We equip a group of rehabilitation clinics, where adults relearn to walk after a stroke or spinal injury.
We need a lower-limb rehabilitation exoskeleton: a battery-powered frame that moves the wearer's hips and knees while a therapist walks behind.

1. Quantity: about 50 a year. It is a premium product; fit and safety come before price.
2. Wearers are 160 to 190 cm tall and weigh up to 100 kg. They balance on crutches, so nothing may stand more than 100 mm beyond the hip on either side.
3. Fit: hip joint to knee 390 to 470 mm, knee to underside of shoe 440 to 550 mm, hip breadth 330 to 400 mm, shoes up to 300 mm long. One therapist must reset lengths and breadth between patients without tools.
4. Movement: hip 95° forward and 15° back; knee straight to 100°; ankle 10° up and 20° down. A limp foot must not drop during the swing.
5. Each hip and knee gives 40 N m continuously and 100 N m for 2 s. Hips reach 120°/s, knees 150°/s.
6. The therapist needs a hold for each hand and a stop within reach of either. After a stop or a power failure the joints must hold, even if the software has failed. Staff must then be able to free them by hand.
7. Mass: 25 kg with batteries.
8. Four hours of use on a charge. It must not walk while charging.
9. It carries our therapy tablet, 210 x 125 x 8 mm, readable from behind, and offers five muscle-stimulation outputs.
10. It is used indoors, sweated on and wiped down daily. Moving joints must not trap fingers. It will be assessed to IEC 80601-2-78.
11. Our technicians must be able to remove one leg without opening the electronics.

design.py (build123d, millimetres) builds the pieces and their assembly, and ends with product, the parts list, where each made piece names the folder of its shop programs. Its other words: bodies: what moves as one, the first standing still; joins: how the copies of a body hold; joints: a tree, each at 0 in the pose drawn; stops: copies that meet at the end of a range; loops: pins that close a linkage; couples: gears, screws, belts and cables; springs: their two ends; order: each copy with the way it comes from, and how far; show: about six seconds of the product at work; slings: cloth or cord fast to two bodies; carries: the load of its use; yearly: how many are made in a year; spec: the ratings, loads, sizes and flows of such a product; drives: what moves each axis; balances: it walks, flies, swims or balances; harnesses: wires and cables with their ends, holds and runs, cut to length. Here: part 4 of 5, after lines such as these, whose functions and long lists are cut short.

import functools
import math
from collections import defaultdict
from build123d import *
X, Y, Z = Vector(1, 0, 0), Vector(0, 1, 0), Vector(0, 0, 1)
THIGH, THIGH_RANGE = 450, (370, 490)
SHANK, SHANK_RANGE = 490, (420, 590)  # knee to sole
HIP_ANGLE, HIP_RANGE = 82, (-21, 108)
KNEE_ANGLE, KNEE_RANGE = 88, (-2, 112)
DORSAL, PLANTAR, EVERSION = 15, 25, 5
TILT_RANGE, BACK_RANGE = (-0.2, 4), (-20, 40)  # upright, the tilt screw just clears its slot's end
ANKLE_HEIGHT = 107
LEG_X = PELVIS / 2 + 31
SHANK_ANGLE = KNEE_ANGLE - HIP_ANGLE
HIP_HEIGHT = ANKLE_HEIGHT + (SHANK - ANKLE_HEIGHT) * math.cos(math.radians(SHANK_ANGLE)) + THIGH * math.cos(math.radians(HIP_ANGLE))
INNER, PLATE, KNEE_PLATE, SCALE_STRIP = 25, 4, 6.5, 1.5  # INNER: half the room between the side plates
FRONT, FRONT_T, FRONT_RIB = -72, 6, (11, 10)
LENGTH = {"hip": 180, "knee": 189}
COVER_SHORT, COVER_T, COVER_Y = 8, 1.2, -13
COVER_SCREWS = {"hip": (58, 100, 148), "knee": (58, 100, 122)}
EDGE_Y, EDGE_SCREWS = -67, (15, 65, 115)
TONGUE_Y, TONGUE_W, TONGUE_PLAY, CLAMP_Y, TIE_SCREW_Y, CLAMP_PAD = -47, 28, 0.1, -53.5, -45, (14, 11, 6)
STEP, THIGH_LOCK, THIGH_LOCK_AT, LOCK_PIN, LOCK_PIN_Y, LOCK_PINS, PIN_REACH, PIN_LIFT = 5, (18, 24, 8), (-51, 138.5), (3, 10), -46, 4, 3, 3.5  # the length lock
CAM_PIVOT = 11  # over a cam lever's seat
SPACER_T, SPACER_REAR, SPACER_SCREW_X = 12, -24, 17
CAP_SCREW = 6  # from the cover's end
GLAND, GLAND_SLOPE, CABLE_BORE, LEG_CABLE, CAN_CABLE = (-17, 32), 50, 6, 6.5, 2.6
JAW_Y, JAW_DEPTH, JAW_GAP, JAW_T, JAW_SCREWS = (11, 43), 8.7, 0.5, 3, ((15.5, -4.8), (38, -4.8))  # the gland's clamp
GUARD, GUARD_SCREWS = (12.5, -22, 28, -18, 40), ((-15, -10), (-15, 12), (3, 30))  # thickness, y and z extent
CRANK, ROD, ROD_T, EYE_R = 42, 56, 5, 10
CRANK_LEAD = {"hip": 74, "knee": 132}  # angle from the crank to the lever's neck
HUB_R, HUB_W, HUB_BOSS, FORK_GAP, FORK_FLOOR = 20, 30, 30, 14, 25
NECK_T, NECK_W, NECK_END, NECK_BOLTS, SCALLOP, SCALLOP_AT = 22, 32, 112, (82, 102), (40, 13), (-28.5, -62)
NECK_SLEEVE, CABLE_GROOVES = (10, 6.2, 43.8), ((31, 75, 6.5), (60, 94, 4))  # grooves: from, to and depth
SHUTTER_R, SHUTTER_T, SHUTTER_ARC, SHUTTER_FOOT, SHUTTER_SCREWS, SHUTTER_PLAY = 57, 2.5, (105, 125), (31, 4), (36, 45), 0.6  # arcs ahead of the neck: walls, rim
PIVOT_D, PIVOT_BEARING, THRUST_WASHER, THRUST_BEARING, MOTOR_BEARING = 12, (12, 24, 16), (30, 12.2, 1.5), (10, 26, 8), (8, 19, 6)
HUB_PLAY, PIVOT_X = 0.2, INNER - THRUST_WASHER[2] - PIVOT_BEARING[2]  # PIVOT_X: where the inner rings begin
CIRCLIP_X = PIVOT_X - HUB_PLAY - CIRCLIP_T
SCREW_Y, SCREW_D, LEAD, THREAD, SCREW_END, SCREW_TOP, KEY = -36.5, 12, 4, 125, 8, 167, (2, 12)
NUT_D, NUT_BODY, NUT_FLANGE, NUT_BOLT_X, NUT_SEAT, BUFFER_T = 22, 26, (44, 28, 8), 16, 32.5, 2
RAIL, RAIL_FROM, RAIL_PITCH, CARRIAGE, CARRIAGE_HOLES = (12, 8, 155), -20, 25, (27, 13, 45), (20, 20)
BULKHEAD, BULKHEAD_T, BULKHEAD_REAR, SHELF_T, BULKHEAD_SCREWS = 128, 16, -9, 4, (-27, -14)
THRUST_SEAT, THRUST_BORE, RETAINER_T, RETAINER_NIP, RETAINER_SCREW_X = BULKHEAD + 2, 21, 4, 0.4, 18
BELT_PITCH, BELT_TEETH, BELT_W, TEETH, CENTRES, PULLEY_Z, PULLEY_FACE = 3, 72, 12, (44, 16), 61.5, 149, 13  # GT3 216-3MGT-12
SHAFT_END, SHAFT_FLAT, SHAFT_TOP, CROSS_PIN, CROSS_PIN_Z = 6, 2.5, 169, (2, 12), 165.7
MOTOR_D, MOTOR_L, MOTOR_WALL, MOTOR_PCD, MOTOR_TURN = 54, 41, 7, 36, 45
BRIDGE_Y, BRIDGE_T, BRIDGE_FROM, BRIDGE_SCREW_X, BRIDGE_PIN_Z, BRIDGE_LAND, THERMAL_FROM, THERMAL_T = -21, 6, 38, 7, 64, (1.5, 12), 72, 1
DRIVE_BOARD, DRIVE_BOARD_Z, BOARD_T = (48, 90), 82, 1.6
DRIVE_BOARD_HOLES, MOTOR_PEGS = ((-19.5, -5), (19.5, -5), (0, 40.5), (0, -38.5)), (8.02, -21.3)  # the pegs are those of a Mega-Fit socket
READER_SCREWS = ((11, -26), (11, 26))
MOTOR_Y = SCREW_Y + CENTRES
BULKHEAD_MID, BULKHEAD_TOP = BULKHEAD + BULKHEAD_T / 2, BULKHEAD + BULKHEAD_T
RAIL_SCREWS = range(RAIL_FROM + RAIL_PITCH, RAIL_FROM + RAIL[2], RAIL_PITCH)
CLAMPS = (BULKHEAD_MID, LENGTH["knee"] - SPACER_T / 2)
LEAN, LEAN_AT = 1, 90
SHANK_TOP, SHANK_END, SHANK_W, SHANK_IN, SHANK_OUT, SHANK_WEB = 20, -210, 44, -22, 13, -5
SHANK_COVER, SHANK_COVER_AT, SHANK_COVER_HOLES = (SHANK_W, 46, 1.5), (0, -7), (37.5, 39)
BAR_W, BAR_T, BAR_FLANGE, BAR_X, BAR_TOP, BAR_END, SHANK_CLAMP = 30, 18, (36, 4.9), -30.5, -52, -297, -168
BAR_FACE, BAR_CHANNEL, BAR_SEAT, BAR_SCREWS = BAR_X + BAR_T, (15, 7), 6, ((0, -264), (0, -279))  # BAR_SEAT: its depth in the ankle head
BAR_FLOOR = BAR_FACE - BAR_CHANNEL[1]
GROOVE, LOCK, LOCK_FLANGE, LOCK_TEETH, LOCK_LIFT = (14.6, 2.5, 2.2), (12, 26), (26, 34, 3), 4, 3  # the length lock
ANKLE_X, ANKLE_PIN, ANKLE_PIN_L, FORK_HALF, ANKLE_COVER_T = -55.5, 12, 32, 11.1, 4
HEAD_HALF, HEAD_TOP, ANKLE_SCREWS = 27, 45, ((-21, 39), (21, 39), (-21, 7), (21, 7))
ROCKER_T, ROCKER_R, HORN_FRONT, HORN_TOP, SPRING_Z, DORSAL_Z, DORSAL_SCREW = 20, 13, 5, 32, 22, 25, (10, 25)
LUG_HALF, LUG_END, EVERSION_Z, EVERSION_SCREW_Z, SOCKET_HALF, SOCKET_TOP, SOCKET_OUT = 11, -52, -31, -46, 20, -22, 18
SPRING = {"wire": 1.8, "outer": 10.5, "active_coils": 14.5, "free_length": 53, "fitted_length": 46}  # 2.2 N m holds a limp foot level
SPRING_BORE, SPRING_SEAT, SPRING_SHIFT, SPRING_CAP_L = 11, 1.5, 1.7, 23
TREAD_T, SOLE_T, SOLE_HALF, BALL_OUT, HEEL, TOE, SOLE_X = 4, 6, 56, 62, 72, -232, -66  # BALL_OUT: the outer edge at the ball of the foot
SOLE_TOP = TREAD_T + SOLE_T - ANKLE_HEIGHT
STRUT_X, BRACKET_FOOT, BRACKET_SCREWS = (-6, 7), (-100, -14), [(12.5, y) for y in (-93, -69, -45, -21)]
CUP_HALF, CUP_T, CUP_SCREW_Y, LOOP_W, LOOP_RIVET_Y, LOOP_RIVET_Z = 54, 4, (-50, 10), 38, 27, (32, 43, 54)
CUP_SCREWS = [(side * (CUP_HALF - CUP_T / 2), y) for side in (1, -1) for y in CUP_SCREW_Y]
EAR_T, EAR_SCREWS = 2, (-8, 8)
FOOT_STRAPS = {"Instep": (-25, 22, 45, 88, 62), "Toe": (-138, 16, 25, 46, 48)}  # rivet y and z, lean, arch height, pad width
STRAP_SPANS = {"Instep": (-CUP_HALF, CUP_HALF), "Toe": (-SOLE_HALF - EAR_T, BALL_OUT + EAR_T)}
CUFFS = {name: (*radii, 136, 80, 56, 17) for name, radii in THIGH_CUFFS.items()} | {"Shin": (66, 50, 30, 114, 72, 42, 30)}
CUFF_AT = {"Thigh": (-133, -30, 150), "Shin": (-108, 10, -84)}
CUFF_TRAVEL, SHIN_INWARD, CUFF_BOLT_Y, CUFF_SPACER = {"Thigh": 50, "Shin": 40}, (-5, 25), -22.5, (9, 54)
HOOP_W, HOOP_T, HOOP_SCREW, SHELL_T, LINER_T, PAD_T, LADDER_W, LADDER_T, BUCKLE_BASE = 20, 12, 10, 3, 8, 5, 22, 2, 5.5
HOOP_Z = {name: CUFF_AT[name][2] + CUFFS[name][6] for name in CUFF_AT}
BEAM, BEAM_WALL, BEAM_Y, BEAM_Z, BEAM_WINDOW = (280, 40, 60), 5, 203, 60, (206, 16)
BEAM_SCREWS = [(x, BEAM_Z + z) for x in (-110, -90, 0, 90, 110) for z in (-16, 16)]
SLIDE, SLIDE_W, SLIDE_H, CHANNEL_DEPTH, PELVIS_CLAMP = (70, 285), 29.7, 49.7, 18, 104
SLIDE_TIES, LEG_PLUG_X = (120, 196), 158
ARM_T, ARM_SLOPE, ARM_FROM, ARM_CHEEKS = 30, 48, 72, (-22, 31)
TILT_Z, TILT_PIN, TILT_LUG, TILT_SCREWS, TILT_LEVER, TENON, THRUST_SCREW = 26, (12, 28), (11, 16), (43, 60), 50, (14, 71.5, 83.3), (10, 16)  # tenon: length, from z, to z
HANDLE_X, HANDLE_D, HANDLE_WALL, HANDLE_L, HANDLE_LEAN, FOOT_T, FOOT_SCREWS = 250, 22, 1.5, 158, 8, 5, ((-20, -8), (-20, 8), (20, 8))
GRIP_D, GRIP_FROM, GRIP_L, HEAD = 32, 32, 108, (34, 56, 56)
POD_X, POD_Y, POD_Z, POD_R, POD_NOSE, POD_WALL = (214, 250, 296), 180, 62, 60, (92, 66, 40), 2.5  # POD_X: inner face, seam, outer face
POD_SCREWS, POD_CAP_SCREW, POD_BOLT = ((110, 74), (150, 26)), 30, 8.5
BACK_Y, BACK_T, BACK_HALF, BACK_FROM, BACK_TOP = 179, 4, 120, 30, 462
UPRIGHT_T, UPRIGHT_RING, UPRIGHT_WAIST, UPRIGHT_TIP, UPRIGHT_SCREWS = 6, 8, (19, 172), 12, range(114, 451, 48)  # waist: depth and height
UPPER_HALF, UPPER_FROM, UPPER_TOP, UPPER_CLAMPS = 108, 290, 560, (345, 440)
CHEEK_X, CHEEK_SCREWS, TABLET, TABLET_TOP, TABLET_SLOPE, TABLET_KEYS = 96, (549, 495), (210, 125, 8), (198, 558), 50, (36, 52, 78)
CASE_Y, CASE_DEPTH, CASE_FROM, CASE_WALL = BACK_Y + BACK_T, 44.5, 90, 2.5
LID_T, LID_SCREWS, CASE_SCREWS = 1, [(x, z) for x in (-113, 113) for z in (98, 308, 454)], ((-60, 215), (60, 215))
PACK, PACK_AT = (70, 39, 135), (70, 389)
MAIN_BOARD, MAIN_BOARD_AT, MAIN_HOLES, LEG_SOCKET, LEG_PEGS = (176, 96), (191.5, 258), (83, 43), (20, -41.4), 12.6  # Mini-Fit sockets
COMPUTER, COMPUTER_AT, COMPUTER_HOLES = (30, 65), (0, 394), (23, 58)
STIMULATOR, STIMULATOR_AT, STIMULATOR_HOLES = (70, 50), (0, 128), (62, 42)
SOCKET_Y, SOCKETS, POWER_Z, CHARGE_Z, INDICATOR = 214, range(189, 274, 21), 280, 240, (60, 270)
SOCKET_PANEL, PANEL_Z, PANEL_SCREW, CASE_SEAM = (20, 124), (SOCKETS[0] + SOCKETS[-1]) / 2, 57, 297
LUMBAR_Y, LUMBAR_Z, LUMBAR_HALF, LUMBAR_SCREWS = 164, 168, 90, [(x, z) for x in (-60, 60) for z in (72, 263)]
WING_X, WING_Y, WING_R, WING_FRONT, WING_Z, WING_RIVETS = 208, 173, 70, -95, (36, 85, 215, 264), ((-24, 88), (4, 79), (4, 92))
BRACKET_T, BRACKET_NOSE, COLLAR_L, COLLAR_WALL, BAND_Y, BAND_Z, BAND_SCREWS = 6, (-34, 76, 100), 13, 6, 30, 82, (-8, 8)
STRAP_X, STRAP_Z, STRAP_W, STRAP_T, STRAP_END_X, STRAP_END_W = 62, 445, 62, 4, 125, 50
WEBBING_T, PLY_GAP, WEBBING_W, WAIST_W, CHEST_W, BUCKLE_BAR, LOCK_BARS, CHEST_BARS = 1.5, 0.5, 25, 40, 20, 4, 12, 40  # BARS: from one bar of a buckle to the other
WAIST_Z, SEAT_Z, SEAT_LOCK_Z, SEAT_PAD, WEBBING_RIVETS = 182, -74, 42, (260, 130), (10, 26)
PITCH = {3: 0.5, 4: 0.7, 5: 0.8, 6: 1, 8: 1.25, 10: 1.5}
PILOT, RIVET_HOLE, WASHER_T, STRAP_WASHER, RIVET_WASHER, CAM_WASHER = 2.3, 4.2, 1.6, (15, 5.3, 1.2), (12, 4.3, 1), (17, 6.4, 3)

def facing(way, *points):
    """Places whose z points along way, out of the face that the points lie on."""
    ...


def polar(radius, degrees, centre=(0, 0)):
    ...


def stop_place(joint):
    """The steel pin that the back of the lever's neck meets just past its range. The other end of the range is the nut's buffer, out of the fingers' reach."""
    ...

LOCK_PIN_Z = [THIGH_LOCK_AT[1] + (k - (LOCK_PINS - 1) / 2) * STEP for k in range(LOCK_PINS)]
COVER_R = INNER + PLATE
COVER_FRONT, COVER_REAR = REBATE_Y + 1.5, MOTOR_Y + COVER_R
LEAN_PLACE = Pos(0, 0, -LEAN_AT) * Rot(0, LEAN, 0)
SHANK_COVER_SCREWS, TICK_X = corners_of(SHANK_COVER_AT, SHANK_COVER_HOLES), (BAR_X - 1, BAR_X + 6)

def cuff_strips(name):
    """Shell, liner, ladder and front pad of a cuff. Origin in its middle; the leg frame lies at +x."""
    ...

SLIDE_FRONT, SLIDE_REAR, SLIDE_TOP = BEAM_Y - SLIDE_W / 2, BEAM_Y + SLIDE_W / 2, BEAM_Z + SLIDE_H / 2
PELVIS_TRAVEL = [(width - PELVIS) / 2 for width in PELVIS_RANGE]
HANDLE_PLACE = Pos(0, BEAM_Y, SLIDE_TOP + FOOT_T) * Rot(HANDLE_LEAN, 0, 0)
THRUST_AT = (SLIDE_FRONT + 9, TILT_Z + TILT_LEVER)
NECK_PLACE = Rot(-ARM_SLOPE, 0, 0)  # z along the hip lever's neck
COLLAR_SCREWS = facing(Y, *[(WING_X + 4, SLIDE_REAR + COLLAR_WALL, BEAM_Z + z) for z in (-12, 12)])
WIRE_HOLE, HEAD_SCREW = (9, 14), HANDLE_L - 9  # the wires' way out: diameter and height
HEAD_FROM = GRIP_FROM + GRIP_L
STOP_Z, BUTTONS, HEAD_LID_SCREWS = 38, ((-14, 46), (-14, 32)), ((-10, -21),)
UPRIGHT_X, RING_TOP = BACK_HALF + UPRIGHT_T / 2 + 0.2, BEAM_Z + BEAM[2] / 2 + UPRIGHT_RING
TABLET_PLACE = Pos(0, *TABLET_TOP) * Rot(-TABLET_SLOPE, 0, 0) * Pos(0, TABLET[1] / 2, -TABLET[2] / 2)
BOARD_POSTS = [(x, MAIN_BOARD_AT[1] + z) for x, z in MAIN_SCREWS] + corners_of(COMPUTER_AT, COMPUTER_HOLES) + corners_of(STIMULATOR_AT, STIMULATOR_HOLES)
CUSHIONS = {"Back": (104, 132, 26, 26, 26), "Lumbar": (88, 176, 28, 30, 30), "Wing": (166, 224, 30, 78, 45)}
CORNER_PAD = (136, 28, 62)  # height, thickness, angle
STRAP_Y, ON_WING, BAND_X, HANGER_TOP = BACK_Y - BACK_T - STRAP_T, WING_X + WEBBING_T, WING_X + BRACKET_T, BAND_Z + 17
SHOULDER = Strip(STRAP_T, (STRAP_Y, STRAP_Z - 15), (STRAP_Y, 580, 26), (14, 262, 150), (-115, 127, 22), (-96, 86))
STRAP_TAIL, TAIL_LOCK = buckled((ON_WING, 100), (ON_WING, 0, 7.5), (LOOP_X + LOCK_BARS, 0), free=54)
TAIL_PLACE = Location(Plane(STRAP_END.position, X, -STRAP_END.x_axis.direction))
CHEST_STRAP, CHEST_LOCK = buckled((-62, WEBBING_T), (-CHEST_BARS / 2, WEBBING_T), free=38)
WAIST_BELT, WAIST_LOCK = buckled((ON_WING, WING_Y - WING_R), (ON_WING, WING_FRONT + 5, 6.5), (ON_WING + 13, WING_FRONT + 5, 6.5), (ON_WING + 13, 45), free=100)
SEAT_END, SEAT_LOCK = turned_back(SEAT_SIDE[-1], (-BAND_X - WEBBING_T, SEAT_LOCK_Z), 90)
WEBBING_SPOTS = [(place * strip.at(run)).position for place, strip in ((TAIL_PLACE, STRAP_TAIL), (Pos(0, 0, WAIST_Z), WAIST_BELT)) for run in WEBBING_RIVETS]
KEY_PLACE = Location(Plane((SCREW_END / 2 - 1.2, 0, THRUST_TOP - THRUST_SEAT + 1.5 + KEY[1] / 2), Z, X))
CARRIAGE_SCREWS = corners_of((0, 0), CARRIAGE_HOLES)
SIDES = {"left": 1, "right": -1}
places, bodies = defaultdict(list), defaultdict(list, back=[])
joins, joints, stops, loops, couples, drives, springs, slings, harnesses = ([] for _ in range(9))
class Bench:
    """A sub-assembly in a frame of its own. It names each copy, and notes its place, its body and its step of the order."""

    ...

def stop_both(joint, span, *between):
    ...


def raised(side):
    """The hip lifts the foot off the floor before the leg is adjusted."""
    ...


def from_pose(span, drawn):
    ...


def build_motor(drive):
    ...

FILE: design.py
def build_drive(side, joint, frame, body, link, outward):
    """One of the four drives. link is the body that its lever belongs to, outward the sign of x on the leg's outside."""
    name, title, end = f"{side} {joint}", joint.capitalize(), LENGTH[joint]
    drive = Bench(name, frame, body)
    nut_body, rod_body, screw_body, rotor_body = (f"{name} {part}" for part in ("nut", "rods", "screw", "rotor"))
    neck = KNEE_ANGLE if joint == "knee" else ARM_SLOPE - HIP_ANGLE
    crank_y, crank_z = polar(CRANK, neck - CRANK_LEAD[joint] - 90)
    pin_z = crank_z + math.sqrt(ROD ** 2 - (crank_y - SCREW_Y) ** 2)
    floor, eyes = FRONT + FRONT_T, [Vector(0, crank_y, crank_z), Vector(0, SCREW_Y, pin_z)]
    on_screw = Pos(0, SCREW_Y, 0) * Rot(0, 0, 180)

    nut, turning = drive.moved(Pos(0, SCREW_Y, pin_z), nut_body), drive.moved(on_screw, screw_body)
    drive.step([drive.copy("Rail", Pos(0, floor, 0)), drive.copy("Carriage", Pos(0, floor, pin_z), nut_body)])
    yoke = drive.aside("carrier", body=nut_body)
    carrier = yoke.put("Nut carrier", Pos(eyes[1]))
    for s in (1, -1):
        rod = drive.aside(f"rod {s:+}", Location(Plane(eyes[0] + X * s * (HUB_W / 2 + 0.2), eyes[1] - eyes[0], X * s)), rod_body)
        link_copy = rod.put("Connecting rod")
        for run in (0, ROD):
            rod.fit("Rod bush", Pos(run, 0, 0), join=(link_copy, "press"))
        yoke.take(rod, X * s, 50)
        yoke.fit("Crank pin", facing(X * s, eyes[1] + X * s * HUB_W / 2)[0], join=(carrier, "press"))
    drive.take(yoke, Y)
    nut.screws("cap", 3, 6, facing(Y, *[(x, floor + CARRIAGE[1] + 3 - SCREW_Y, z) for x, z in CARRIAGE_SCREWS]))
    screw, ball_nut = drive.step([turning.copy("Ball screw", Pos(0, 0, THRUST_SEAT)), nut.copy("Ball nut", Pos(0, 0, NUT_SEAT))], Z, 150)
    nut.screws("countersunk", 5, 16, facing(Z, *[(x, 0, NUT_SEAT + NUT_FLANGE[2]) for x in (-NUT_BOLT_X, NUT_BOLT_X)]))

    head = drive.aside("bulkhead")
    drive.bulkhead = head.put("Knee bulkhead" if joint == "knee" else "Bulkhead")
    head.put("Nut buffer", Pos(0, SCREW_Y, BULKHEAD - BUFFER_T), -Z, join=(drive.bulkhead, "glue"))
    for k in (0, 1):
        head.bearing("Thrust", Pos(0, SCREW_Y, THRUST_SEAT + k * THRUST_BEARING[2]), Z, inner=screw_body)
    head.put("Bearing retainer", Pos(0, SCREW_Y, BULKHEAD_TOP + RETAINER_NIP), Z)
    head.screws("countersunk", 4, 12, facing(Z, *[(s * RETAINER_SCREW_X, SCREW_Y, BULKHEAD_TOP + RETAINER_NIP + RETAINER_T) for s in (1, -1)]))
    head.take(build_motor(drive), -Z, 160)
    head.screws("cap", 3, 10, facing(Z, *[(*polar(MOTOR_PCD / 2, MOTOR_TURN + 90 * k, (0, MOTOR_Y)), BULKHEAD_TOP) for k in range(4)]))
    bridge, pad_place = drive.aside("board"), Location(Plane((0, BRIDGE_Y + BRIDGE_T, DRIVE_BOARD_Z), -X, Y))
    support = bridge.put("Board bridge")
    for s in (1, -1):
        bridge.fit("Dowel pin", facing(X * s, (s * (INNER + PIN_REACH - LOCK_PIN[1]), BRIDGE_Y + BRIDGE_T / 2, BRIDGE_PIN_Z))[0], join=(support, "press"))
    bridge.fit("Thermal pad", pad_place)
    drive.board = bridge.fit("Drive board", pad_place * Pos(0, 0, THERMAL_T))
    bridge.screws("button", 3, 8, [pad_place * Pos(*at, THERMAL_T + BOARD_T) for at in DRIVE_BOARD_HOLES])
    head.take(bridge, -Z)
    drive.bridge_screws = head.screws("cap", 3, 25, facing(Z, *[(s * BRIDGE_SCREW_X, BRIDGE_Y + BRIDGE_T / 2, BULKHEAD_TOP) for s in (1, -1)]))
    drive.take(head, Z, 150)
    turning.put("Key", Pos(0, 0, THRUST_SEAT) * KEY_PLACE, path=turning.path(X * 3, Z * 50))

    stage = drive.aside("belt stage", Pos(0, 0, PULLEY_Z))
    wheels = stage.moved(on_screw, screw_body), stage.moved(Pos(0, MOTOR_Y, 0) * Rot(0, 0, 90), rotor_body)
    belt = stage.put("Belt", Pos(0, SCREW_Y, (PULLEY_FACE - BELT_W) / 2) * Rot(0, 0, 90))
    pulleys = [wheel.put(piece, source=Z) for wheel, piece in zip(wheels, ("Screw pulley", "Motor pulley"))]
    drive.take(stage, Z, 50)
    turning.fit("Screw lock nut", Pos(0, 0, PULLEY_Z + PULLEY_FACE))
    drive.moved(body=rotor_body).fit("Cross pin", facing(Y, (0, MOTOR_Y - CROSS_PIN[1] / 2, CROSS_PIN_Z))[0], join=(pulleys[1], "press"))

    drive.put(f"{title} front plate", source=-Y)
    drive.screws("countersunk", 3, 12, facing(-Y, *[(0, FRONT, z) for z in RAIL_SCREWS]), "zinc steel")  # class 10.9, like all of this size; they hold the rail against the rods
    drive.spacer = drive.put("Knee spacer" if joint == "knee" else "End spacer", Pos(0, 0, end - SPACER_T / 2), Z)
    drive.screws("countersunk", 3, 12, facing(-Y, *[(x, FRONT, end - SPACER_T / 2) for x in (-SPACER_SCREW_X, SPACER_SCREW_X)]))

    lever = drive.aside("lever", Rot(neck - CRANK_LEAD[joint], 0, 0), link)
    drive.lever, fixed = lever.put(f"{title} lever"), lever.moved(body=body)
    for s in (1, -1):
        lever.fit("Circlip", facing(X * s, (s * CIRCLIP_X, 0, 0))[0])
    for s in (1, -1):
        place = facing(X * s, (s * PIVOT_X, 0, 0))[0]
        rings = lever.step([fixed.copy("Pivot bearing inner", place), lever.copy("Pivot bearing outer", place * Pos(0, 0, -HUB_PLAY))], X * s, 60)
        joins.append([rings[1], drive.lever, "press"])
        if s > 0:
            fixed.fit("Bearing spacer", place * Rot(180, 0, 0), 60)
    fixed.fit("Pivot pin", facing(X, (0, 0, 0))[0], 80)
    if joint == "knee":
        shutter = lever.moved(Rot(CRANK_LEAD[joint], 0, 0))
        shutter.put("Knee shutter", source=(0, -1, -1))
        shutter.screws("button", 3, 10, facing(-Y, *[(0, -NECK_W / 2 - SHUTTER_FOOT[1], -r) for r in SHUTTER_SCREWS]))
    Bench(name, frame, body, lever.steps).put(f"{title} band", source=(0, *polar(1, neck - 90)), travel=200, turn={"at": drive.at(0, 0, 0), "axis": drive.way(X), "angle": neck})
    drive.take(lever, -Z)
    linked = drive.moved(body=link)
    linked.fit("Encoder ring", facing(X * outward, (outward * HUB_W / 2, 0, 0))[0], join=(drive.lever, "glue"))
    for s in (1, -1):
        linked.fit("Crank pin", facing(X * s, eyes[0] + X * s * HUB_W / 2)[0], join=(drive.lever, "press"))
        drive.fit("Thrust washer", facing(X * s, (s * (INNER - THRUST_WASHER[2]), 0, 0))[0])

    face, thin = INNER + (KNEE_PLATE if joint == "knee" else PLATE), INNER + PLATE
    drive.plates = {}
    trapped = [("Stop pin", (0, *stop_place(joint)))] + [("Cuff spacer", (CUFF_SPACER[1] / 2, CUFF_BOLT_Y, HOOP_Z["Thigh"]))] * (joint == "knee")
    for hand, s in SIDES.items():
        plate = drive.aside(f"plate {hand}")
        drive.plates[s] = plate.put(f"{title} plate {hand}")
        if s == outward:
            drive.reader = plate.put("Encoder reader", Location(Plane((s * INNER, 0, 0), Y, X * s)), -X * s)
            plate.screws("countersunk", 3, 12 if joint == "knee" else 10, facing(X * s, *[(s * face, *at) for at in READER_SCREWS]))
            drive.take(plate, X * s, 60)
        else:
            drive.step([drive.plates[s]], X * s, 60)
        drive.screws("countersunk", 3, 12 if joint == "knee" else 10, facing(X * s, *[(s * face, EDGE_Y, z) for z in EDGE_SCREWS]))
        drive.screws("countersunk", 4, 12, facing(X * s, (s * thin, BULKHEAD_SCREWS[1], BULKHEAD_MID), *[(s * face, BULKHEAD_SCREWS[0], BULKHEAD_MID)] * (joint == "knee")))
        drive.fit("Large washer", facing(X * s, (s * thin, 0, 0))[0])
        drive.screws("button", 6, 12, facing(X * s, (s * (thin + WASHER_T), 0, 0), *[(s * thin, TIE_SCREW_Y, z) for z in (BULKHEAD_MID, end - SPACER_T / 2) if joint == "hip"]))
        for piece, point in trapped * (s > 0):
            drive.fit(piece, facing(-X, point)[0], 70)
    drive.joint_name, drive.outward, drive.neck = joint, outward, neck

    drive.joint(f"{name} nut", "slide", body, nut_body, eyes[1], Z)
    drive.joint(f"{name} rods", "hinge", nut_body, rod_body, eyes[1], X)
    drive.joint(f"{name} screw", "hinge", body, screw_body, (0, SCREW_Y, BULKHEAD_MID), Z)
    drive.joint(f"{name} rotor", "hinge", body, rotor_body, (0, MOTOR_Y, BULKHEAD), Z)
    loops.append({"between": [rod_body, link], "at": drive.at(eyes[0]), "axis": drive.way(X)})
    couples.append({"follows": f"{name} screw", "drive": f"{name} nut", "ratio": -360 / LEAD, "between": [screw, ball_nut], "unit": True})
    couples.append({"follows": f"{name} rotor", "drive": f"{name} screw", "between": pulleys[::-1], "belt": belt})
    # Belt 2.75 : 1, lead 4 and the crank give 116 to 183 : 1 over the whole range. At 85 % the motor's 0.42 and 1.05 N m become at least 41 and 103,
    # at 150 degrees a second or more; the belt then pulls 137 N. The brake holds 116 N m or more.
    drives.append({"joint": name, "by": [drive.stator, drive.magnets], "rated": 40, "peak": 100, "speed": 150 if joint == "knee" else 120, "brake": True})
    return drive


def close_drive(robot, drive):
    """Rear cover and hip guard go on once the leg is wired."""
    joint, s = drive.joint_name, drive.outward
    bench, face = Bench(drive.name, drive.frame, drive.body, robot.steps), COVER_R + COVER_T
    bench.put(f"{joint.capitalize()} cover", source=Y, travel=100)
    for way in (1, -1):
        bench.screws("button", 3, 5, facing(X * way, *[(way * face, COVER_Y, z) for z in COVER_SCREWS[joint]]))
    bench.tapping(facing(Y, (0, COVER_REAR + COVER_T, LENGTH[joint] - COVER_SHORT - CAP_SCREW)))
    if joint == "hip":
        bench.put("Hip guard left" if s < 0 else "Hip guard right", source=X * s)
        bench.screws("countersunk", 3, 16, facing(X * s, *[(s * (COVER_R + GUARD[0]), *at) for at in GUARD_SCREWS]))


def build_cuff(side, name, frame, *captive):
    """frame: the leg frame's own, turned so that the cuff lies toward -x. A right cuff is a left one upside down."""
    s, (x, y, z), (r, _, _, _, spacing, _, offset) = SIDES[side], CUFF_AT[name], CUFFS[name]
    bench = Bench(f"{side} {name.lower()} cuff", frame * Pos(0, 0, z) * Rot(0, 90 - 90 * s, 0), f"{side} {name.lower()} cuff")
    bench.hoop, cuff, strip = bench.put(f"{name} hoop", Pos(0, 0, s * offset)), bench.moved(Pos(x, y, 0), f"{side} shin shell" if name == "Shin" else None), cuff_strips(name)[0]
    for copy in captive:
        bench.step([copy], -X, 100)
    shell = cuff.put(f"{name} shell", source=Z, travel=160)
    cuff.put(f"{name} saddle", Rot(0, 90 - 90 * s, 0), Z, 160, join=(shell, "glue"))
    spots = facing(Y, *[(run, r + HOOP_T, s * offset) for run in (HOOP_SCREW, -HOOP_SCREW)])
    for spot in spots:
        cuff.fit("Rivet washer", spot)
    screws = cuff.screws("button", 4, 20, [spot * Pos(0, 0, RIVET_WASHER[2]) for spot in spots])
    if name == "Shin":
        cuff.joint(f"{bench.name} inward", "slide", bench.body, cuff.body, (0, r, s * offset), -X, SHIN_INWARD, holds_by=[bench.hoop, shell])
        stops.extend({"joint": f"{bench.name} inward", "at": at, "between": [screw, bench.hoop]} for at, screw in zip(SHIN_INWARD, screws))
    for level in (-spacing / 2, spacing / 2):
        ear = strip.at(strip.length - 11, level)
        ladder = cuff.step([cuff.copy("Ratchet buckle", ear * Rot(180, 0, 0)), cuff.copy(f"{name} ladder", Pos(0, 0, level))], Z * level)[1]
        cuff.screws("button", 4, 8, [ear * Pos(0, 0, SHELL_T)])
        cuff.fit("Short rivet", facing(-X, (-r - LADDER_T, 0, level))[0])
        cuff.put(f"{name} pad", Pos(0, 0, level), Z * level, join=(ladder, "sew"))  # the ladder runs through loops sewn on the pad
    cuff.put(f"{name} liner", source=Z, travel=160, join=(shell, "glue"))
    return bench


def build_foot(side, frame):
    s = SIDES[side]
    foot = Bench(f"{side} foot", frame, f"{side} foot")
    sole = foot.moved(Pos(s * SOLE_X, 0, SOLE_TOP))
    lying = Pos(0, 0, -TREAD_T - SOLE_T) * Location(Plane.YZ)
    plate = sole.put(f"Sole plate {side}", lying)
    cup = sole.aside("heel cup")
    cup.put("Heel loop", Pos(0, 0, LOOP_RIVET_Z[1]))
    for way in (1, -1):
        cup.put("Heel cheek", Pos(way * (CUP_HALF - CUP_T / 2), 0, 0), X * way)
        cup.step([cup.copy("Middle rivet", place) for place in facing(X * way, *[(way * CUP_HALF, LOOP_RIVET_Y, z) for z in LOOP_RIVET_Z])], X * way, 40)
    sole.take(cup, Z)
    sole.tapping(facing(-Z, *[(*at, -SOLE_T) for at in CUP_SCREWS]), 13)
    for edge in (-s * SOLE_HALF, s * BALL_OUT):
        ear = sole.moved(Location(Plane((edge, FOOT_STRAPS["Toe"][0], 0), Y * edge, X * edge)))
        ear.fit("Toe ear", Location())
        ear.screws("button", 3, 10, facing(Z, *[(y, -SOLE_T / 2, EAR_T) for y in EAR_SCREWS]))
    for name, (y, z, lean, arch, _) in FOOT_STRAPS.items():
        inner, outer = STRAP_SPANS[name]
        strap = sole.moved(Pos(s * (inner + outer) / 2, y, z) * Rot(90 + lean, 0, 0) * Rot(0, 90 - 90 * s, 0))
        arched = strap.aside(name.lower() + " strap")
        tongue = arched.put(f"{name} tongue")
        arched.step([arched.copy("Ratchet buckle", Location(Plane((0, arch + LADDER_T, 0), X, Y))), arched.copy(f"{name} ladder", Rot(0, 180, 0))], Y)
        arched.screws("button", 4, 6, facing(-Y, (0, arch, 0)))
        arched.put(f"{name} pad", source=-Y, travel=120, join=(tongue, "sew"))
        strap.take(arched, Y)
        for way in (1, -1):
            strap.rivet("Pivot" if name == "Instep" else "Short", facing(X * way, (way * ((outer - inner) / 2 + LADDER_T), 0, 0))[0])
    foot.bracket = foot.put(f"Foot bracket {side}", source=X * s)
    foot.screws("countersunk", 5, 14, facing(-Z, *[(s * x, y, SOLE_TOP - SOLE_T) for x, y in BRACKET_SCREWS]))
    sole.put(f"Tread {side}", lying, -Z, join=(plate, "glue"))
    foot.plate = plate
    return foot

def build_shank(side, frame):
    """Shank, ankle and foot; frame lies on the knee axis. The right shank is the left one turned about its length."""
    s = SIDES[side]
    upper, lower, ankle_body = f"{side} shank", f"{side} lower shank", f"{side} ankle"
    shank = Bench(upper, frame * Rot(0, 0, 90 - 90 * s) * LEAN_PLACE, upper)
    ankle = Bench(ankle_body, frame * Pos(s * ANKLE_X, 0, ANKLE_HEIGHT - SHANK), lower)
    head = ankle.put(f"Ankle head {side}")
    ankle.put("Ankle pin", facing(X * s, (-s * (FORK_HALF + ANKLE_COVER_T), 0, 0))[0], -X * s, join=(head, "press"))
    rocking = ankle.aside("rocker", Rot(-SHANK_ANGLE, 0, 0), ankle_body)
    rocker = rocking.put("Ankle rocker")
    for way in (1, -1):
        rocking.fit("Ankle bush", facing(X * way, (way * ROCKER_T / 2, 0, 0))[0], join=(rocker, "press"))
    ankle.take(rocking, -X * s, 50)
    ankle.fit("Ankle cover", Location(Plane((-s * FORK_HALF, 0, 0), -Y * s, -X * s)))
    ankle.screws("countersunk", 4, 12, facing(-X * s, *[(-s * (FORK_HALF + ANKLE_COVER_T), *at) for at in ANKLE_SCREWS]))
    spring_floor = (0, SPRING_SEAT - HORN_FRONT - SPRING["fitted_length"] + SPRING_SHIFT, SPRING_Z)
    spring = ankle.put("Ankle spring", facing(Y, spring_floor)[0], -Y)
    ankle.fit("Spring cap", Location(Plane((0, -HEAD_HALF, SPRING_Z), X, -Y)))
    springs.append({"copy": spring, "from": [lower, ankle.at(spring_floor)], "to": [ankle_body, ankle.at(Vector(spring_floor) + Y * SPRING["fitted_length"])]})
    stop = ankle.aside("stop")
    stop_screw = stop.put("Dorsal stop", facing(Y, (0, ROCKER_R + DORSAL_SCREW[1], DORSAL_Z))[0])
    stop.put("Stop lock nut", facing(Y, (0, HEAD_HALF, DORSAL_Z))[0], -Y)
    ankle.take(stop, Y, 50)
    foot = build_foot(side, rocking.frame)
    hung = Bench(side, foot.frame, foot.body, ankle.steps)
    hung.take(foot, -Z, 150)
    hung.screws("cap", 8, 40, facing(-Y, (0, -SOCKET_HALF, EVERSION_Z)))
    hung.fit("Eversion screw", facing(X * s, (s * (ROCKER_T / 2 + 10), 0, EVERSION_SCREW_Z))[0])

    sliding = shank.moved(body=lower)
    bar = sliding.put("Shank bar")
    shank.take(ankle, -X, 60)
    sliding.screws("button", 8, 20, facing(X, *[(BAR_FLOOR, *at) for at in BAR_SCREWS]), "blackened steel")  # class 10.9 at 20 N m
    shank.link = shank.put("Shank", source=Z, travel=180)
    shank.fit("Shank cover", Location(Plane((SHANK_OUT, *SHANK_COVER_AT), Y, X)))
    shank.screws("button", 3, 6, facing(X, *[(SHANK_OUT + SHANK_COVER[2], *at) for at in SHANK_COVER_SCREWS]))
    lock_name, nut_name, clamp = f"{side} shank lock", f"{side} shank cam", Vector(SHANK_WEB, 0, SHANK_CLAMP)
    lock = shank.moved(body=lock_name).fit("Lock block", Location(Plane(clamp, Y, X)))
    seat = facing(-X, (BAR_X, 0, SHANK_CLAMP))[0]
    shank.fit("Washer", seat)
    stud = shank.fit("Shank bolt", seat * Pos(0, 0, WASHER_T))
    cam = shank.moved(body=nut_name).cam("nut", clamp + X * LOCK_FLANGE[2], X, Z)

    unscrewed, span = {nut_name: 360 * LOCK_LIFT / PITCH[6]}, from_pose(SHANK_RANGE, SHANK)
    shank.joint(nut_name, "screw", upper, nut_name, clamp, X, (0, unscrewed[nut_name]), pitch=PITCH[6], holds_by=[cam, lock])
    shank.joint(lock_name, "slide", upper, lock_name, clamp, X, (0, LOCK_LIFT), holds_by=[cam, lock], after=unscrewed)
    stops.extend({"joint": lock_name, "at": at, "between": [lock, other]} for at, other in ((0, shank.link), (LOCK_LIFT, cam)))
    shank.joint(f"{side} shank length", "slide", upper, lower, (BAR_X, 0, SHANK_CLAMP), -Z, span, holds_by=[lock, bar], after=raised(side) | unscrewed | {lock_name: LOCK_LIFT})
    stop_both(f"{side} shank length", span, stud, bar)
    span = from_pose((-DORSAL, PLANTAR), -SHANK_ANGLE)
    ankle.joint(f"{side} ankle", "hinge", lower, ankle_body, (0, 0, 0), X, span, after=raised(side))
    stops.extend({"joint": f"{side} ankle", "at": at, "between": [rocker, other]} for at, other in zip(span, (stop_screw, head)))
    span = (0, EVERSION)
    foot.joint(f"{side} eversion", "hinge", ankle_body, foot.body, (0, 0, EVERSION_Z), -Y * s, span, holds_by=[foot.bracket, rocker], after=raised(side))
    stop_both(f"{side} eversion", span, foot.bracket, rocker)
    shank.foot = foot
    return shank


def lock_thigh(lower, hip, knee):
    """Pins and clamps the tongues. Seven turns of the open lever let both lock pads be lifted out of the holes."""
    side, s, face = lower.name, knee.outward, INNER + PLATE
    pad_name, nut_name, cam_name, lever, length = (f"{side} thigh {part}" for part in ("outer lock", "inner lock", "cam", "lever", "length"))
    opened = {lever: 90}
    unscrewed, seat, pads = opened | {cam_name: 360 * 2 * PIN_LIFT / PITCH[6]}, (s * (face + THIGH_LOCK[2]), CLAMP_Y, CLAMPS[0]), {}
    for piece, name, way in (("Lock pad", pad_name, s), ("Tapped lock pad", nut_name, -s)):
        lock = Bench(name, lower.frame, name)
        pads[way] = lock.put(piece, Location(Plane((way * (face + THIGH_LOCK[2] / 2), CLAMP_Y, CLAMPS[0]), Y, X)))
        for place in facing(X * way, *[(way * (face - PIN_REACH), LOCK_PIN_Y, z) for z in LOCK_PIN_Z]):
            lock.fit("Dowel pin", place, join=(pads[way], "press"))
        lower.take(lock, X * way, 40)
    cam = lower.moved(body=cam_name).cam("lock", seat, X * s, -Z, lever)
    for piece, way in (("Clamp pad", s), ("Clamp nut", -s)):
        lower.fit(piece, Location(Plane((way * face, CLAMP_Y, CLAMPS[1]), Y, X * way)))
    rod = lower.cam("rod", (s * (face + CLAMP_PAD[2]), CLAMP_Y, CLAMPS[1]), X * s, Z)

    span = from_pose(THIGH_RANGE, THIGH)
    lower.joint(length, "slide", hip.body, knee.body, (0, TONGUE_Y, CLAMPS[1]), -Z, span, holds_by=[pads[s], hip.plates[-s]],
                after=raised(side) | unscrewed | {pad_name: PIN_LIFT, nut_name: PIN_LIFT})
    stops.extend({"joint": length, "at": at, "between": [stud, hip.plates[-s]]} for at, stud in zip(span, (rod, cam)))
    for name, way in ((pad_name, s), (nut_name, -s)):
        lower.joint(name, "slide", knee.body, name, (way * face, CLAMP_Y, CLAMPS[0]), X * way, (0, 2 * PIN_LIFT), holds_by=[cam, pads[s]], after=unscrewed)
        stops.extend({"joint": name, "at": at, "between": pair} for at, pair in ((0, [pads[way], hip.plates[-way]]), (2 * PIN_LIFT, [cam, pads[s]])))
    lower.joint(cam_name, "screw", nut_name, cam_name, seat, X * s, (0, unscrewed[cam_name]), pitch=PITCH[6], holds_by=[cam, pads[s]], after=opened)
    lower.joint(lever, "hinge", cam_name, lever, Vector(seat) + X * s * CAM_PIVOT, -Y * s, (0, opened[lever]), holds_by=[*bodies[lever], cam])
    return rod


def bolt_neck(bench, way):
    """Sleeves, washers and screws through a lever's neck, which runs along the bench's z (way 1) or against it."""
    spots = facing(-Y, *[(0, -SHANK_W / 2, way * r) for r in NECK_BOLTS])
    for spot in spots:
        bench.fit("Neck sleeve", spot * Pos(0, 0, -NECK_SLEEVE[2] - 0.1), 60)
        bench.fit("Large washer", spot)
    bench.screws("button", 6, 55, [spot * Pos(0, 0, WASHER_T) for spot in spots])


def build_leg(side):
    s = SIDES[side]
    axis = Pos(s * LEG_X, 0, HIP_HEIGHT)
    thigh = axis * Rot(-HIP_ANGLE, 0, 0)
    leg = Bench(f"{side} leg", axis, f"{side} hip arm")
    hip = build_drive(side, "hip", thigh * Rot(0, 180, 0), f"{side} upper thigh", leg.body, -s)
    knee = build_drive(side, "knee", thigh * Pos(0, 0, -THIGH), f"{side} lower thigh", f"{side} shank", s)
    leg.take(hip)
    lower = Bench(side, knee.frame, knee.body, leg.steps)
    for drive in (hip, knee):
        drive.cap = drive.put("End cap", Pos(0, 0, LENGTH[drive.joint_name] - COVER_SHORT), Z)
    lower.take(knee, -Z, 220)
    leg.rod = lock_thigh(lower, hip, knee)
    for drive in (hip, knee):
        cap = Bench(side, drive.frame * Pos(0, 0, LENGTH[drive.joint_name] - COVER_SHORT), drive.body, leg.steps)
        drive.jaw = cap.put("Cable jaw", source=-X, travel=40)
        cap.tapping(facing(-X, *[(GLAND[0] - JAW_GAP - JAW_T, *at) for at in JAW_SCREWS]))
    close_drive(leg, knee)

    leg.arm = leg.put("Hip arm", source=(0, *polar(1, 90 - ARM_SLOPE)))
    bolt_neck(leg.moved(NECK_PLACE), 1)
    leg.tie = leg.mount(leg.arm, (-s * ARM_T / 2, 112, 60), -X * s, Y, LEG_CABLE)
    leg.fit("Tilt pin", facing(Y, (0, SLIDE_FRONT - TILT_PIN[1] / 2, TILT_Z))[0], join=(leg.arm, "press"))

    calf = Bench(side, knee.frame * Rot(KNEE_ANGLE, 0, 0), f"{side} shank", leg.steps)
    shank = build_shank(side, calf.frame)
    calf.take(shank, -Z)
    bolt_neck(calf, -1)
    for place in facing(Y, *[(0, SHANK_W / 2, -r) for r in NECK_BOLTS]):
        calf.fit("Cam washer", place)
        calf.fit("Nut", place * Pos(0, 0, CAM_WASHER[2]))

    seat = facing(-X * s, (-s * (INNER + KNEE_PLATE + HOOP_T), CUFF_BOLT_Y, HOOP_Z["Thigh"]))[0]
    washer, thigh_stud = lower.copy("Washer", seat), lower.copy("Cuff bolt", seat * Pos(0, 0, WASHER_T))
    cuff = build_cuff(side, "Thigh", knee.frame, washer, thigh_stud)
    lower.take(cuff, -X * s)
    lower.cam("nut", (s * (INNER + KNEE_PLATE), CUFF_BOLT_Y, HOOP_Z["Thigh"]), X * s, -Z)
    leaning = calf.moved(Pos(0, 0, -LEAN_AT) * Rot(0, s * LEAN, 0))
    shin = build_cuff(side, "Shin", leaning.frame)
    leaning.take(shin, Y, 200)
    shin_stud = leaning.cam("stud", (s * (SHANK_OUT - SCALE_STRIP + HOOP_T), 0, HOOP_Z["Shin"]), X * s, Y)
    for name, bench, part, stud, seat_copy in (("Thigh", lower, cuff, thigh_stud, knee.plates[-s]), ("Shin", leaning, shin, shin_stud, shank.link)):
        span = (-CUFF_TRAVEL[name] / 2, CUFF_TRAVEL[name] / 2)
        bench.joint(f"{part.name} offset", "slide", bench.body, part.body, (0, 0, HOOP_Z[name]), Y, span, holds_by=[seat_copy, part.hoop])
        stop_both(f"{part.name} offset", span, stud, part.hoop)

    leg.joint(hip.name, "hinge", leg.body, hip.body, (0, 0, 0), -X, from_pose(HIP_RANGE, HIP_ANGLE))
    lower.joint(knee.name, "hinge", knee.body, calf.body, (0, 0, 0), X, from_pose(KNEE_RANGE, KNEE_ANGLE))
    leg.hip, leg.knee, leg.calf, leg.foot = hip, knee, leaning, shank.foot
    return leg


def build_slide(side, pelvis, leg):
    """Pelvic slide with its leg, handle, inner cover and corset wing."""
    s, turned = SIDES[side], Rot(0, 90 - 90 * SIDES[side], 0)
    slide = Bench(f"{side} slide", pelvis.frame, f"{side} slide")
    slide.bar = slide.put(f"Pelvic slide {side}", Pos(0, BEAM_Y, BEAM_Z))
    slide.ties = [slide.mount(slide.bar, (s * x, SLIDE_FRONT + CHANNEL_DEPTH, BEAM_Z + z), -Y, X, bundle) for z, bundle in ((-8, LEG_CABLE), (8, 2.5)) for x in SLIDE_TIES]
    slide.ties.append(slide.mount(slide.bar, (s * 230, SLIDE_FRONT, BEAM_Z + 18), -Y, Z, 2.8))
    weldment = slide.aside("handle", Pos(s * HANDLE_X, 0, 0))
    foot = weldment.put("Handle foot", Pos(0, BEAM_Y, SLIDE_TOP + FOOT_T / 2) * turned)
    slide.tube = weldment.fit("Handle tube", HANDLE_PLACE, join=(foot, "weld"))
    slide.take(weldment, Z)
    slide.screws("cap", 5, 12, facing(Z, *[(s * (HANDLE_X + x), BEAM_Y + y, SLIDE_TOP + FOOT_T) for x, y in FOOT_SCREWS]))
    slide.take(leg, -Y, 100)
    arm, spots = slide.moved(body=leg.body), facing(Y, *[(s * LEG_X, SLIDE_REAR, z) for z in TILT_SCREWS])
    for spot in spots:
        arm.fit("Washer", spot)
    slide.bolts = arm.screws("cap", 8, 45, [spot * Pos(0, 0, WASHER_T) for spot in spots], "blackened steel")  # class 12.9 at 30 N m; they hold the hanging leg
    slide.thrust = slide.moved(body=f"{side} thrust screw").fit("Thrust screw", facing(X * s, (s * (LEG_X + ARM_T / 2), *THRUST_AT))[0])
    slide.cover = slide.put(f"Inner arm cover {side}", source=-X * s, travel=230)
    corset, over = slide.aside("corset"), Pos(0, 0, BEAM_Z) * turned * Pos(0, 0, -BEAM_Z)
    corset.put(f"Corset bracket {side}")
    slide.wing = corset.put(f"Corset wing {side}", turned, -X * s)
    for place in facing(X * s, *[(s * BAND_X, *at) for at in WING_RIVETS]):
        corset.fit("Long rivet", place)
    slide.tail, waist = corset.put("Strap tail", TAIL_PLACE * turned, (s, -1, 0)), Pos(0, 0, WAIST_Z) * turned
    belt = corset.put("Waist belt", waist, X * s)
    for place in facing(X * s, *[(s * (ON_WING - 0.5), spot.Y, spot.Z) for spot in WEBBING_SPOTS]):
        corset.rivet("Short", place)
    corset.put("Waist socket" if s > 0 else "Waist plug", waist * WAIST_LOCK, join=(belt, "tie"), along=belt)  # webbing is wound round each buckle's bar
    slide.hanger = corset.put("Seat hanger", Location(Plane((0, BAND_Y, 0), X * s, -Y * s)), X * s)
    spots = facing(X * s, *[(s * (BAND_X + 2 * WEBBING_T), BAND_Y, BAND_Z + z) for z in BAND_SCREWS])
    for spot in spots:
        corset.fit("Strap washer", spot)
    corset.screws("button", 5, 10, [spot * Pos(0, 0, STRAP_WASHER[2]) for spot in spots])
    slide.lock = corset.put("Ladder lock", Location(Plane((0, BAND_Y, 0), -X * s, Y * s)) * SEAT_LOCK, join=(slide.hanger, "tie"), along=slide.hanger)
    slide.take(corset, -X * s, 200)
    for place in COLLAR_SCREWS:
        slide.fit("Collar screw", over * place)
    middle = (WING_Z[0] + WING_Z[3]) / 2
    slide.fit("Wing cushion", Location(Plane((s * (WING_X - SHELL_T), WING_FRONT + 2 + CUSHIONS["Wing"][0] / 2, middle), Y, -X * s)), join=(slide.wing, "glue"))
    bend = Pos(s * (WING_X - WING_R), WING_Y - WING_R, (WING_Z[1] + WING_Z[2]) / 2)
    slide.put("Corner cushion", bend * Rot(0, 0, 90 - s * (90 - CORNER_PAD[2] / 2)), (-s, -0.4, 0), join=(slide.wing, "glue"))

    handle = slide.handle = slide.moved(Pos(s * HANDLE_X, 0, 0) * HANDLE_PLACE)
    handle.put("Grip", Pos(0, 0, GRIP_FROM), Z, 150, join=(slide.tube, "glue"))
    head = slide.head = handle.moved(Pos(0, 0, HEAD_FROM))
    shell = slide.shell = head.put(f"Handle head {side}", source=Z)
    head.tapping(facing(-Y, (0, -16, HEAD_SCREW - HEAD_FROM)))
    slide.stop = head.fit("Stop button", facing(Y, (0, HEAD[1] / 2, STOP_Z))[0], join=(shell, "snap"))
    slide.buttons = [head.fit("Command button", place, join=(shell, "snap")) for place in facing(X * s, *[(s * HEAD[0] / 2, *at) for at in BUTTONS])]
    return slide


def build_robot():
    robot = Bench("back", Pos(0, 0, HIP_HEIGHT), "back")

    def upright(y):
        return Location(Plane.XZ.offset(-y))

    def rearward(x, y, z):
        return Location(Plane((x, y, z), -X, Y))

    plate = robot.put("Back plate", upright(CASE_Y))
    beam = robot.put("Pelvic beam", Pos(0, BEAM_Y, BEAM_Z), Y)
    robot.screws("countersunk", 4, 8, facing(-Y, *[(x, BACK_Y, z) for x, z in BEAM_SCREWS]))
    for s in (1, -1):
        robot.put("Upright", Pos(s * UPRIGHT_X, 0, 0), X * s)
        robot.screws("button", 3, 10, facing(-Y, *[(s * UPRIGHT_X, BACK_Y, z) for z in UPRIGHT_SCREWS]))
    for z in UPPER_CLAMPS:
        robot.fit("Nut", rearward(0, CASE_Y, z))
    robot.case = robot.put("Back case", source=Y)
    robot.screws("button", 4, 8, facing(Y, *[(x, CASE_Y + CASE_WALL + 1.5, z) for x, z in CASE_SCREWS]))
    robot.board, robot.computer, robot.stimulator = (robot.fit(piece, rearward(x, MAIN_BOARD_AT[0], z), 60) for piece, (x, z) in (
        ("Main board", (0, MAIN_BOARD_AT[1])), ("Computer module", COMPUTER_AT), ("Stimulator module", STIMULATOR_AT)))
    robot.tapping(facing(Y, *[(x, MAIN_BOARD_AT[0] + BOARD_T, z) for x, z in BOARD_POSTS]))
    robot.ties = {name: robot.mount(robot.case, (x, CASE_Y + CASE_WALL, z), Y, along, bundle) for name, x, z, along, bundle in (
        ("left", 27, 168, Z, LEG_CABLE), ("right", -27, 168, Z, LEG_CABLE), ("electrodes", 62, STIMULATOR_AT[1], X, 3))}
    panel = robot.fit("Socket panel", Location(Plane((BACK_HALF, SOCKET_Y, PANEL_Z), Y, X)))
    robot.tapping(facing(X, *[(BACK_HALF, SOCKET_Y, PANEL_Z + z) for z in (-PANEL_SCREW, PANEL_SCREW)]))
    robot.sockets = [robot.fit("Electrode socket", place, join=(panel, "snap")) for place in facing(X, *[(BACK_HALF, SOCKET_Y, z) for z in SOCKETS])]
    robot.power, robot.charge = (robot.fit(piece, facing(-X, (-BACK_HALF, SOCKET_Y, z))[0], join=(robot.case, "snap")) for piece, z in (("Power button", POWER_Z), ("Charge socket", CHARGE_Z)))

    robot.slides, robot.legs = {}, {}
    for side, s in SIDES.items():
        leg = robot.legs[side] = build_leg(side)
        slide = robot.slides[side] = build_slide(side, robot, leg)
        robot.take(slide, X * s, 150)
        sliding = robot.moved(body=slide.body)
        seat = Vector(s * PELVIS_CLAMP, BEAM_Y + BEAM[1] / 2, BEAM_Z)
        sliding.fit("Cam washer", facing(Y, seat)[0])
        stud = slide.stud = sliding.cam("stud", seat + Y * CAM_WASHER[2], Y, X * s)
        close_drive(robot, leg.hip)
        robot.joint(f"{side} pelvis width", "slide", robot.body, slide.body, (s * PELVIS_CLAMP, BEAM_Y, BEAM_Z), X * s, PELVIS_TRAVEL, holds_by=[beam, slide.bar])
        stop_both(f"{side} pelvis width", PELVIS_TRAVEL, stud, beam)
        screw, backed_out = f"{side} thrust screw", 3 * 360
        robot.joint(screw, "screw", slide.body, screw, (s * SLIDE[1], *THRUST_AT), X * s, (0, backed_out), pitch=PITCH[THRUST_SCREW[0]], holds_by=[slide.thrust, leg.arm])
        robot.joint(f"{side} hip tilt", "hinge", slide.body, leg.body, (s * LEG_X, SLIDE_FRONT, TILT_Z), Y * s, TILT_RANGE, holds_by=[slide.thrust, leg.arm],
                    after=raised(side) | {screw: backed_out})
        stop_both(f"{side} hip tilt", TILT_RANGE, slide.bolts[1], slide.bar)

    robot.packs = [robot.put("Battery pack", rearward(s * PACK_AT[0], CASE_Y + CASE_WALL + PACK[1] / 2, PACK_AT[1]) * Rot(90, 0, 0), Y) for s in (1, -1)]
    for pack, s in zip(robot.packs, (1, -1)):
        robot.fit("Battery pad", rearward(s * PACK_AT[0], CASE_Y + CASE_WALL + PACK[1], PACK_AT[1]), join=(pack, "glue"))
    lid_y = CASE_Y + CASE_DEPTH + LID_T
    robot.put("Case lid", upright(lid_y), Y)
    robot.screws("cap", 4, 50, facing(Y, *[(x, lid_y, z) for x, z in LID_SCREWS]))
    for side, s in SIDES.items():
        slide = robot.slides[side]
        sliding, outer = robot.moved(body=slide.body), POD_X[2]
        sliding.put(f"Outer arm cover {side}", source=X * s)
        sliding.screws("cap", 4, 10, facing(X * s, *[(s * (SLIDE[1] + 2.5), BEAM_Y + y, BEAM_Z) for y in (-POD_BOLT, POD_BOLT)]))
        sliding.tapping(facing(X * s, *[(s * (outer - 12.5), *at) for at in POD_SCREWS]))
        sliding.fit("Arm cap", Location(Plane((s * outer, POD_Y, POD_Z), Y, X * s)))
        sliding.tapping(facing(X * s, *[(s * (outer + 2.5), POD_Y, POD_Z + z) for z in (-POD_CAP_SCREW, POD_CAP_SCREW)]))
        head = Bench(side, slide.head.frame, slide.body, robot.steps)
        head.fit(f"Handle lid {side}", Pos(0, 0, HEAD[2]))
        head.tapping(facing(Z, *[(s * x, y, HEAD[2] + 2) for x, y in HEAD_LID_SCREWS]))

    for place in facing(-Y, *[(x, BACK_Y, z) for x, z in LUMBAR_SCREWS]):
        robot.fit("Lumbar spacer", place)
    lumbar_plate = robot.put("Lumbar plate", upright(LUMBAR_Y + 2), -Y)
    robot.screws("button", 4, 20, facing(-Y, *[(x, LUMBAR_Y, z) for x, z in LUMBAR_SCREWS]))
    for s in (1, -1):
        robot.fit("Lumbar cushion", upright(LUMBAR_Y) * Pos(s * LUMBAR_HALF / 2, LUMBAR_Z, 0), join=(lumbar_plate, "glue"))

    top, front = robot.aside("top", body="upper back"), BACK_Y - BACK_T
    upper = top.put("Upper plate", upright(BACK_Y))
    top.screws("countersunk", 5, 14, facing(Y, *[(s * STRAP_X, BACK_Y, STRAP_Z) for s in (1, -1)]))
    for side, s in SIDES.items():
        top.put(f"Tablet cheek {side}", source=X * s)
        top.tapping(facing(-Y, *[(s * CHEEK_X, front, z) for z in CHEEK_SCREWS]), 13)
        if s > 0:
            top.put("Tablet", TABLET_PLACE, -X, 240)
    robot.take(top, Z, 300)
    rising = robot.moved(body=top.body)
    for place in facing(-Y, *[(0, front, z) for z in UPPER_CLAMPS]):
        robot.fit("Small washer", place)
    clamps = robot.screws("button", 6, 16, facing(-Y, *[(0, front - WASHER_T, z) for z in UPPER_CLAMPS]))
    robot.joint("back height", "slide", robot.body, top.body, (0, BACK_Y, UPPER_CLAMPS[0]), Z, BACK_RANGE, holds_by=[plate, upper])
    stop_both("back height", BACK_RANGE, clamps[0], upper)
    for s in (1, -1):
        rising.fit("Back cushion", upright(front) * Pos(s * 59, 360, 0), join=(upper, "glue"))
    straps = []
    for side, s in SIDES.items():
        slide = robot.slides[side]
        straps.append(rising.put(f"Shoulder strap {side}", Location(Plane.YZ), -Y, 320))
        spot = facing(-Y, (s * STRAP_X, STRAP_Y + 0.5, STRAP_Z))[0]
        rising.fit("Strap washer", spot)
        rising.fit("Dome nut", spot * Pos(0, 0, STRAP_WASHER[2]))
        end = robot.moved(TAIL_PLACE * Rot(0, 90 - 90 * s, 0), slide.body)
        lock = end.put("Ladder lock", TAIL_LOCK, join=(slide.tail, "tie"), along=slide.tail)
        joins.append([straps[-1], end.put("Strap loop", join=(lock, "tie"), in_place="threaded"), "sew"])
        slings.append([straps[-1], top.body, slide.body])
    chest = rising.moved(Location(Plane.YZ) * SHOULDER.at(SHOULDER.flats[2][0] + 30, 0, STRAP_T) * Location(Plane.YZ))
    halves = [chest.put("Chest strap", Rot(0, turn, 0), Y, join=(strap, "sew")) for turn, strap in zip((180, 0), straps)]
    joins.append([chest.put("Chest buckle", CHEST_LOCK, join=(halves[1], "tie"), along=halves[1]), halves[0], "tie"])
    seat, left, right = robot.moved(body="left slide"), *robot.slides.values()
    band = seat.put("Seat band", upright(BAND_Y), join=(left.lock, "tie"), in_place="threaded")
    joins.append([band, right.lock, "tie"])
    seat.put("Seat pad", Pos(0, BAND_Y, SEAT_Z + WEBBING_T), Z, 40, join=(band, "sew"))
    slings.append([band, left.body, right.body])
    return robot


robot = build_robot()
left_drive, left_calf = robot.legs["left"].knee, robot.legs["left"].calf


# ======================================================================== Wiring
# Leg rails, 25.55 V: each pack feeds its own leg through a 25 A blade fuse and a 30 A relay, so the packs never meet. Rising with 100 N m at hip and
#   knee takes 12 A a leg, 16 A on a flat pack, for 2 s. With the relay open, a diode still returns to the pack what the motors generate.
# Logic rail: both packs through diodes, a 3 A fuse and the power button; then 5 V 3 A for computer and sounder, and 3.3 V for the controller.
# Armed rail, 1.6 A: the logic rail through both stop buttons in series and the controller's switch. It alone feeds the relay coils, the precharge, the
#   stimulator's converter and, on a wire of their own, the four brakes. So a stop cuts drives and stimulator and drops the brakes without software.
# Charger, 29.4 V 7 A: a 10 A fuse, then for each pack a diode and a 3.2 A regulator. It wakes the controller, which switches each regulator by that pack's
#   thermistor and voltage. The socket is dead without it, and with it the robot can't be armed.
# Pelvis cable: main board to a plug pair in the slide, where the leg comes off. Leg cable: on to the hip board. Thigh cable: hip board to knee board.
#   All carry the leg rail on doubled wires and 13 A contacts, the brake feed, and CAN on a screened twisted pair.
# Each drive board: motor (10 A, 25 A for 2 s) on J3, Hall sensors on J4, joint encoder on J5, brake (0.33 A) on J6.
def socket(board, ref, **more):
    return {"board": board, "ref": ref, **more}


def terminal(bench, copy, kind, point, out, row, **more):
    return {"on": copy, "by": kind, "at": bench.at(point), "out": bench.way(out), "row": bench.way(row), **more}


def hold(bench, point, along, **how):
    return {**how, "at": bench.at(point), "along": bench.way(along)}


def pin_to_pin(start, end, size, amps, nets, colours, first=1):
    return [[net, f"{start}.{first + k}", f"{end}.{k + 1}", f"{size} {colour}", amps] for k, (net, colour) in enumerate(zip(nets.split(), colours.split()))]


def bus(start, end, amps, suffix=""):
    """The wires of a leg's bus, and its CAN cable. suffix: that of the main board's nets for this leg."""
    rail, feed = (f"{net}{suffix}>{net}" if suffix else net for net in ("+24V", "BRAKE_FEED"))
    singles = [("GND", (1, 2), "AWG16 PTFE black", amps / 2), (rail, (5, 6), "AWG16 PTFE red", amps / 2), (feed, (8,), "AWG24 PTFE orange", 0.7)]
    cores = [["CANL", "3", "3", "green", 0.05], ["CANH", "4", "4", "yellow", 0.05], ["GND>SCREEN" if suffix else "SCREEN", "7", "7", "screen", 0]]
    return {"wires": [[net, f"{start}.{pin}", f"{end}.{pin}", size, load] for net, pins, size, load in singles for pin in pins],
            "cables": [{"kind": "2x0.14 screened twisted pair robot cable", "d": CAN_CABLE, "from": start, "to": end, "cores": cores}]}


def bus_socket(board, ref, **more):
    """Mini-Fit with high-current contacts."""
    return socket(board, ref, amps=13, **more)


def harness(name, after, ends, runs, wires, holds=None, **more):
    harnesses.append({"name": name, "after": after, "ends": ends, "holds": holds or {}, "runs": runs, "wires": wires, **more})


def lead(name, after, board_end, unit_end, way, *wires):
    """A plain lead from a board's socket to one unit."""
    harness(name, after, {"board": board_end, "unit": unit_end}, [["board", *way, "unit"]], pin_to_pin("board", "unit", *wires))
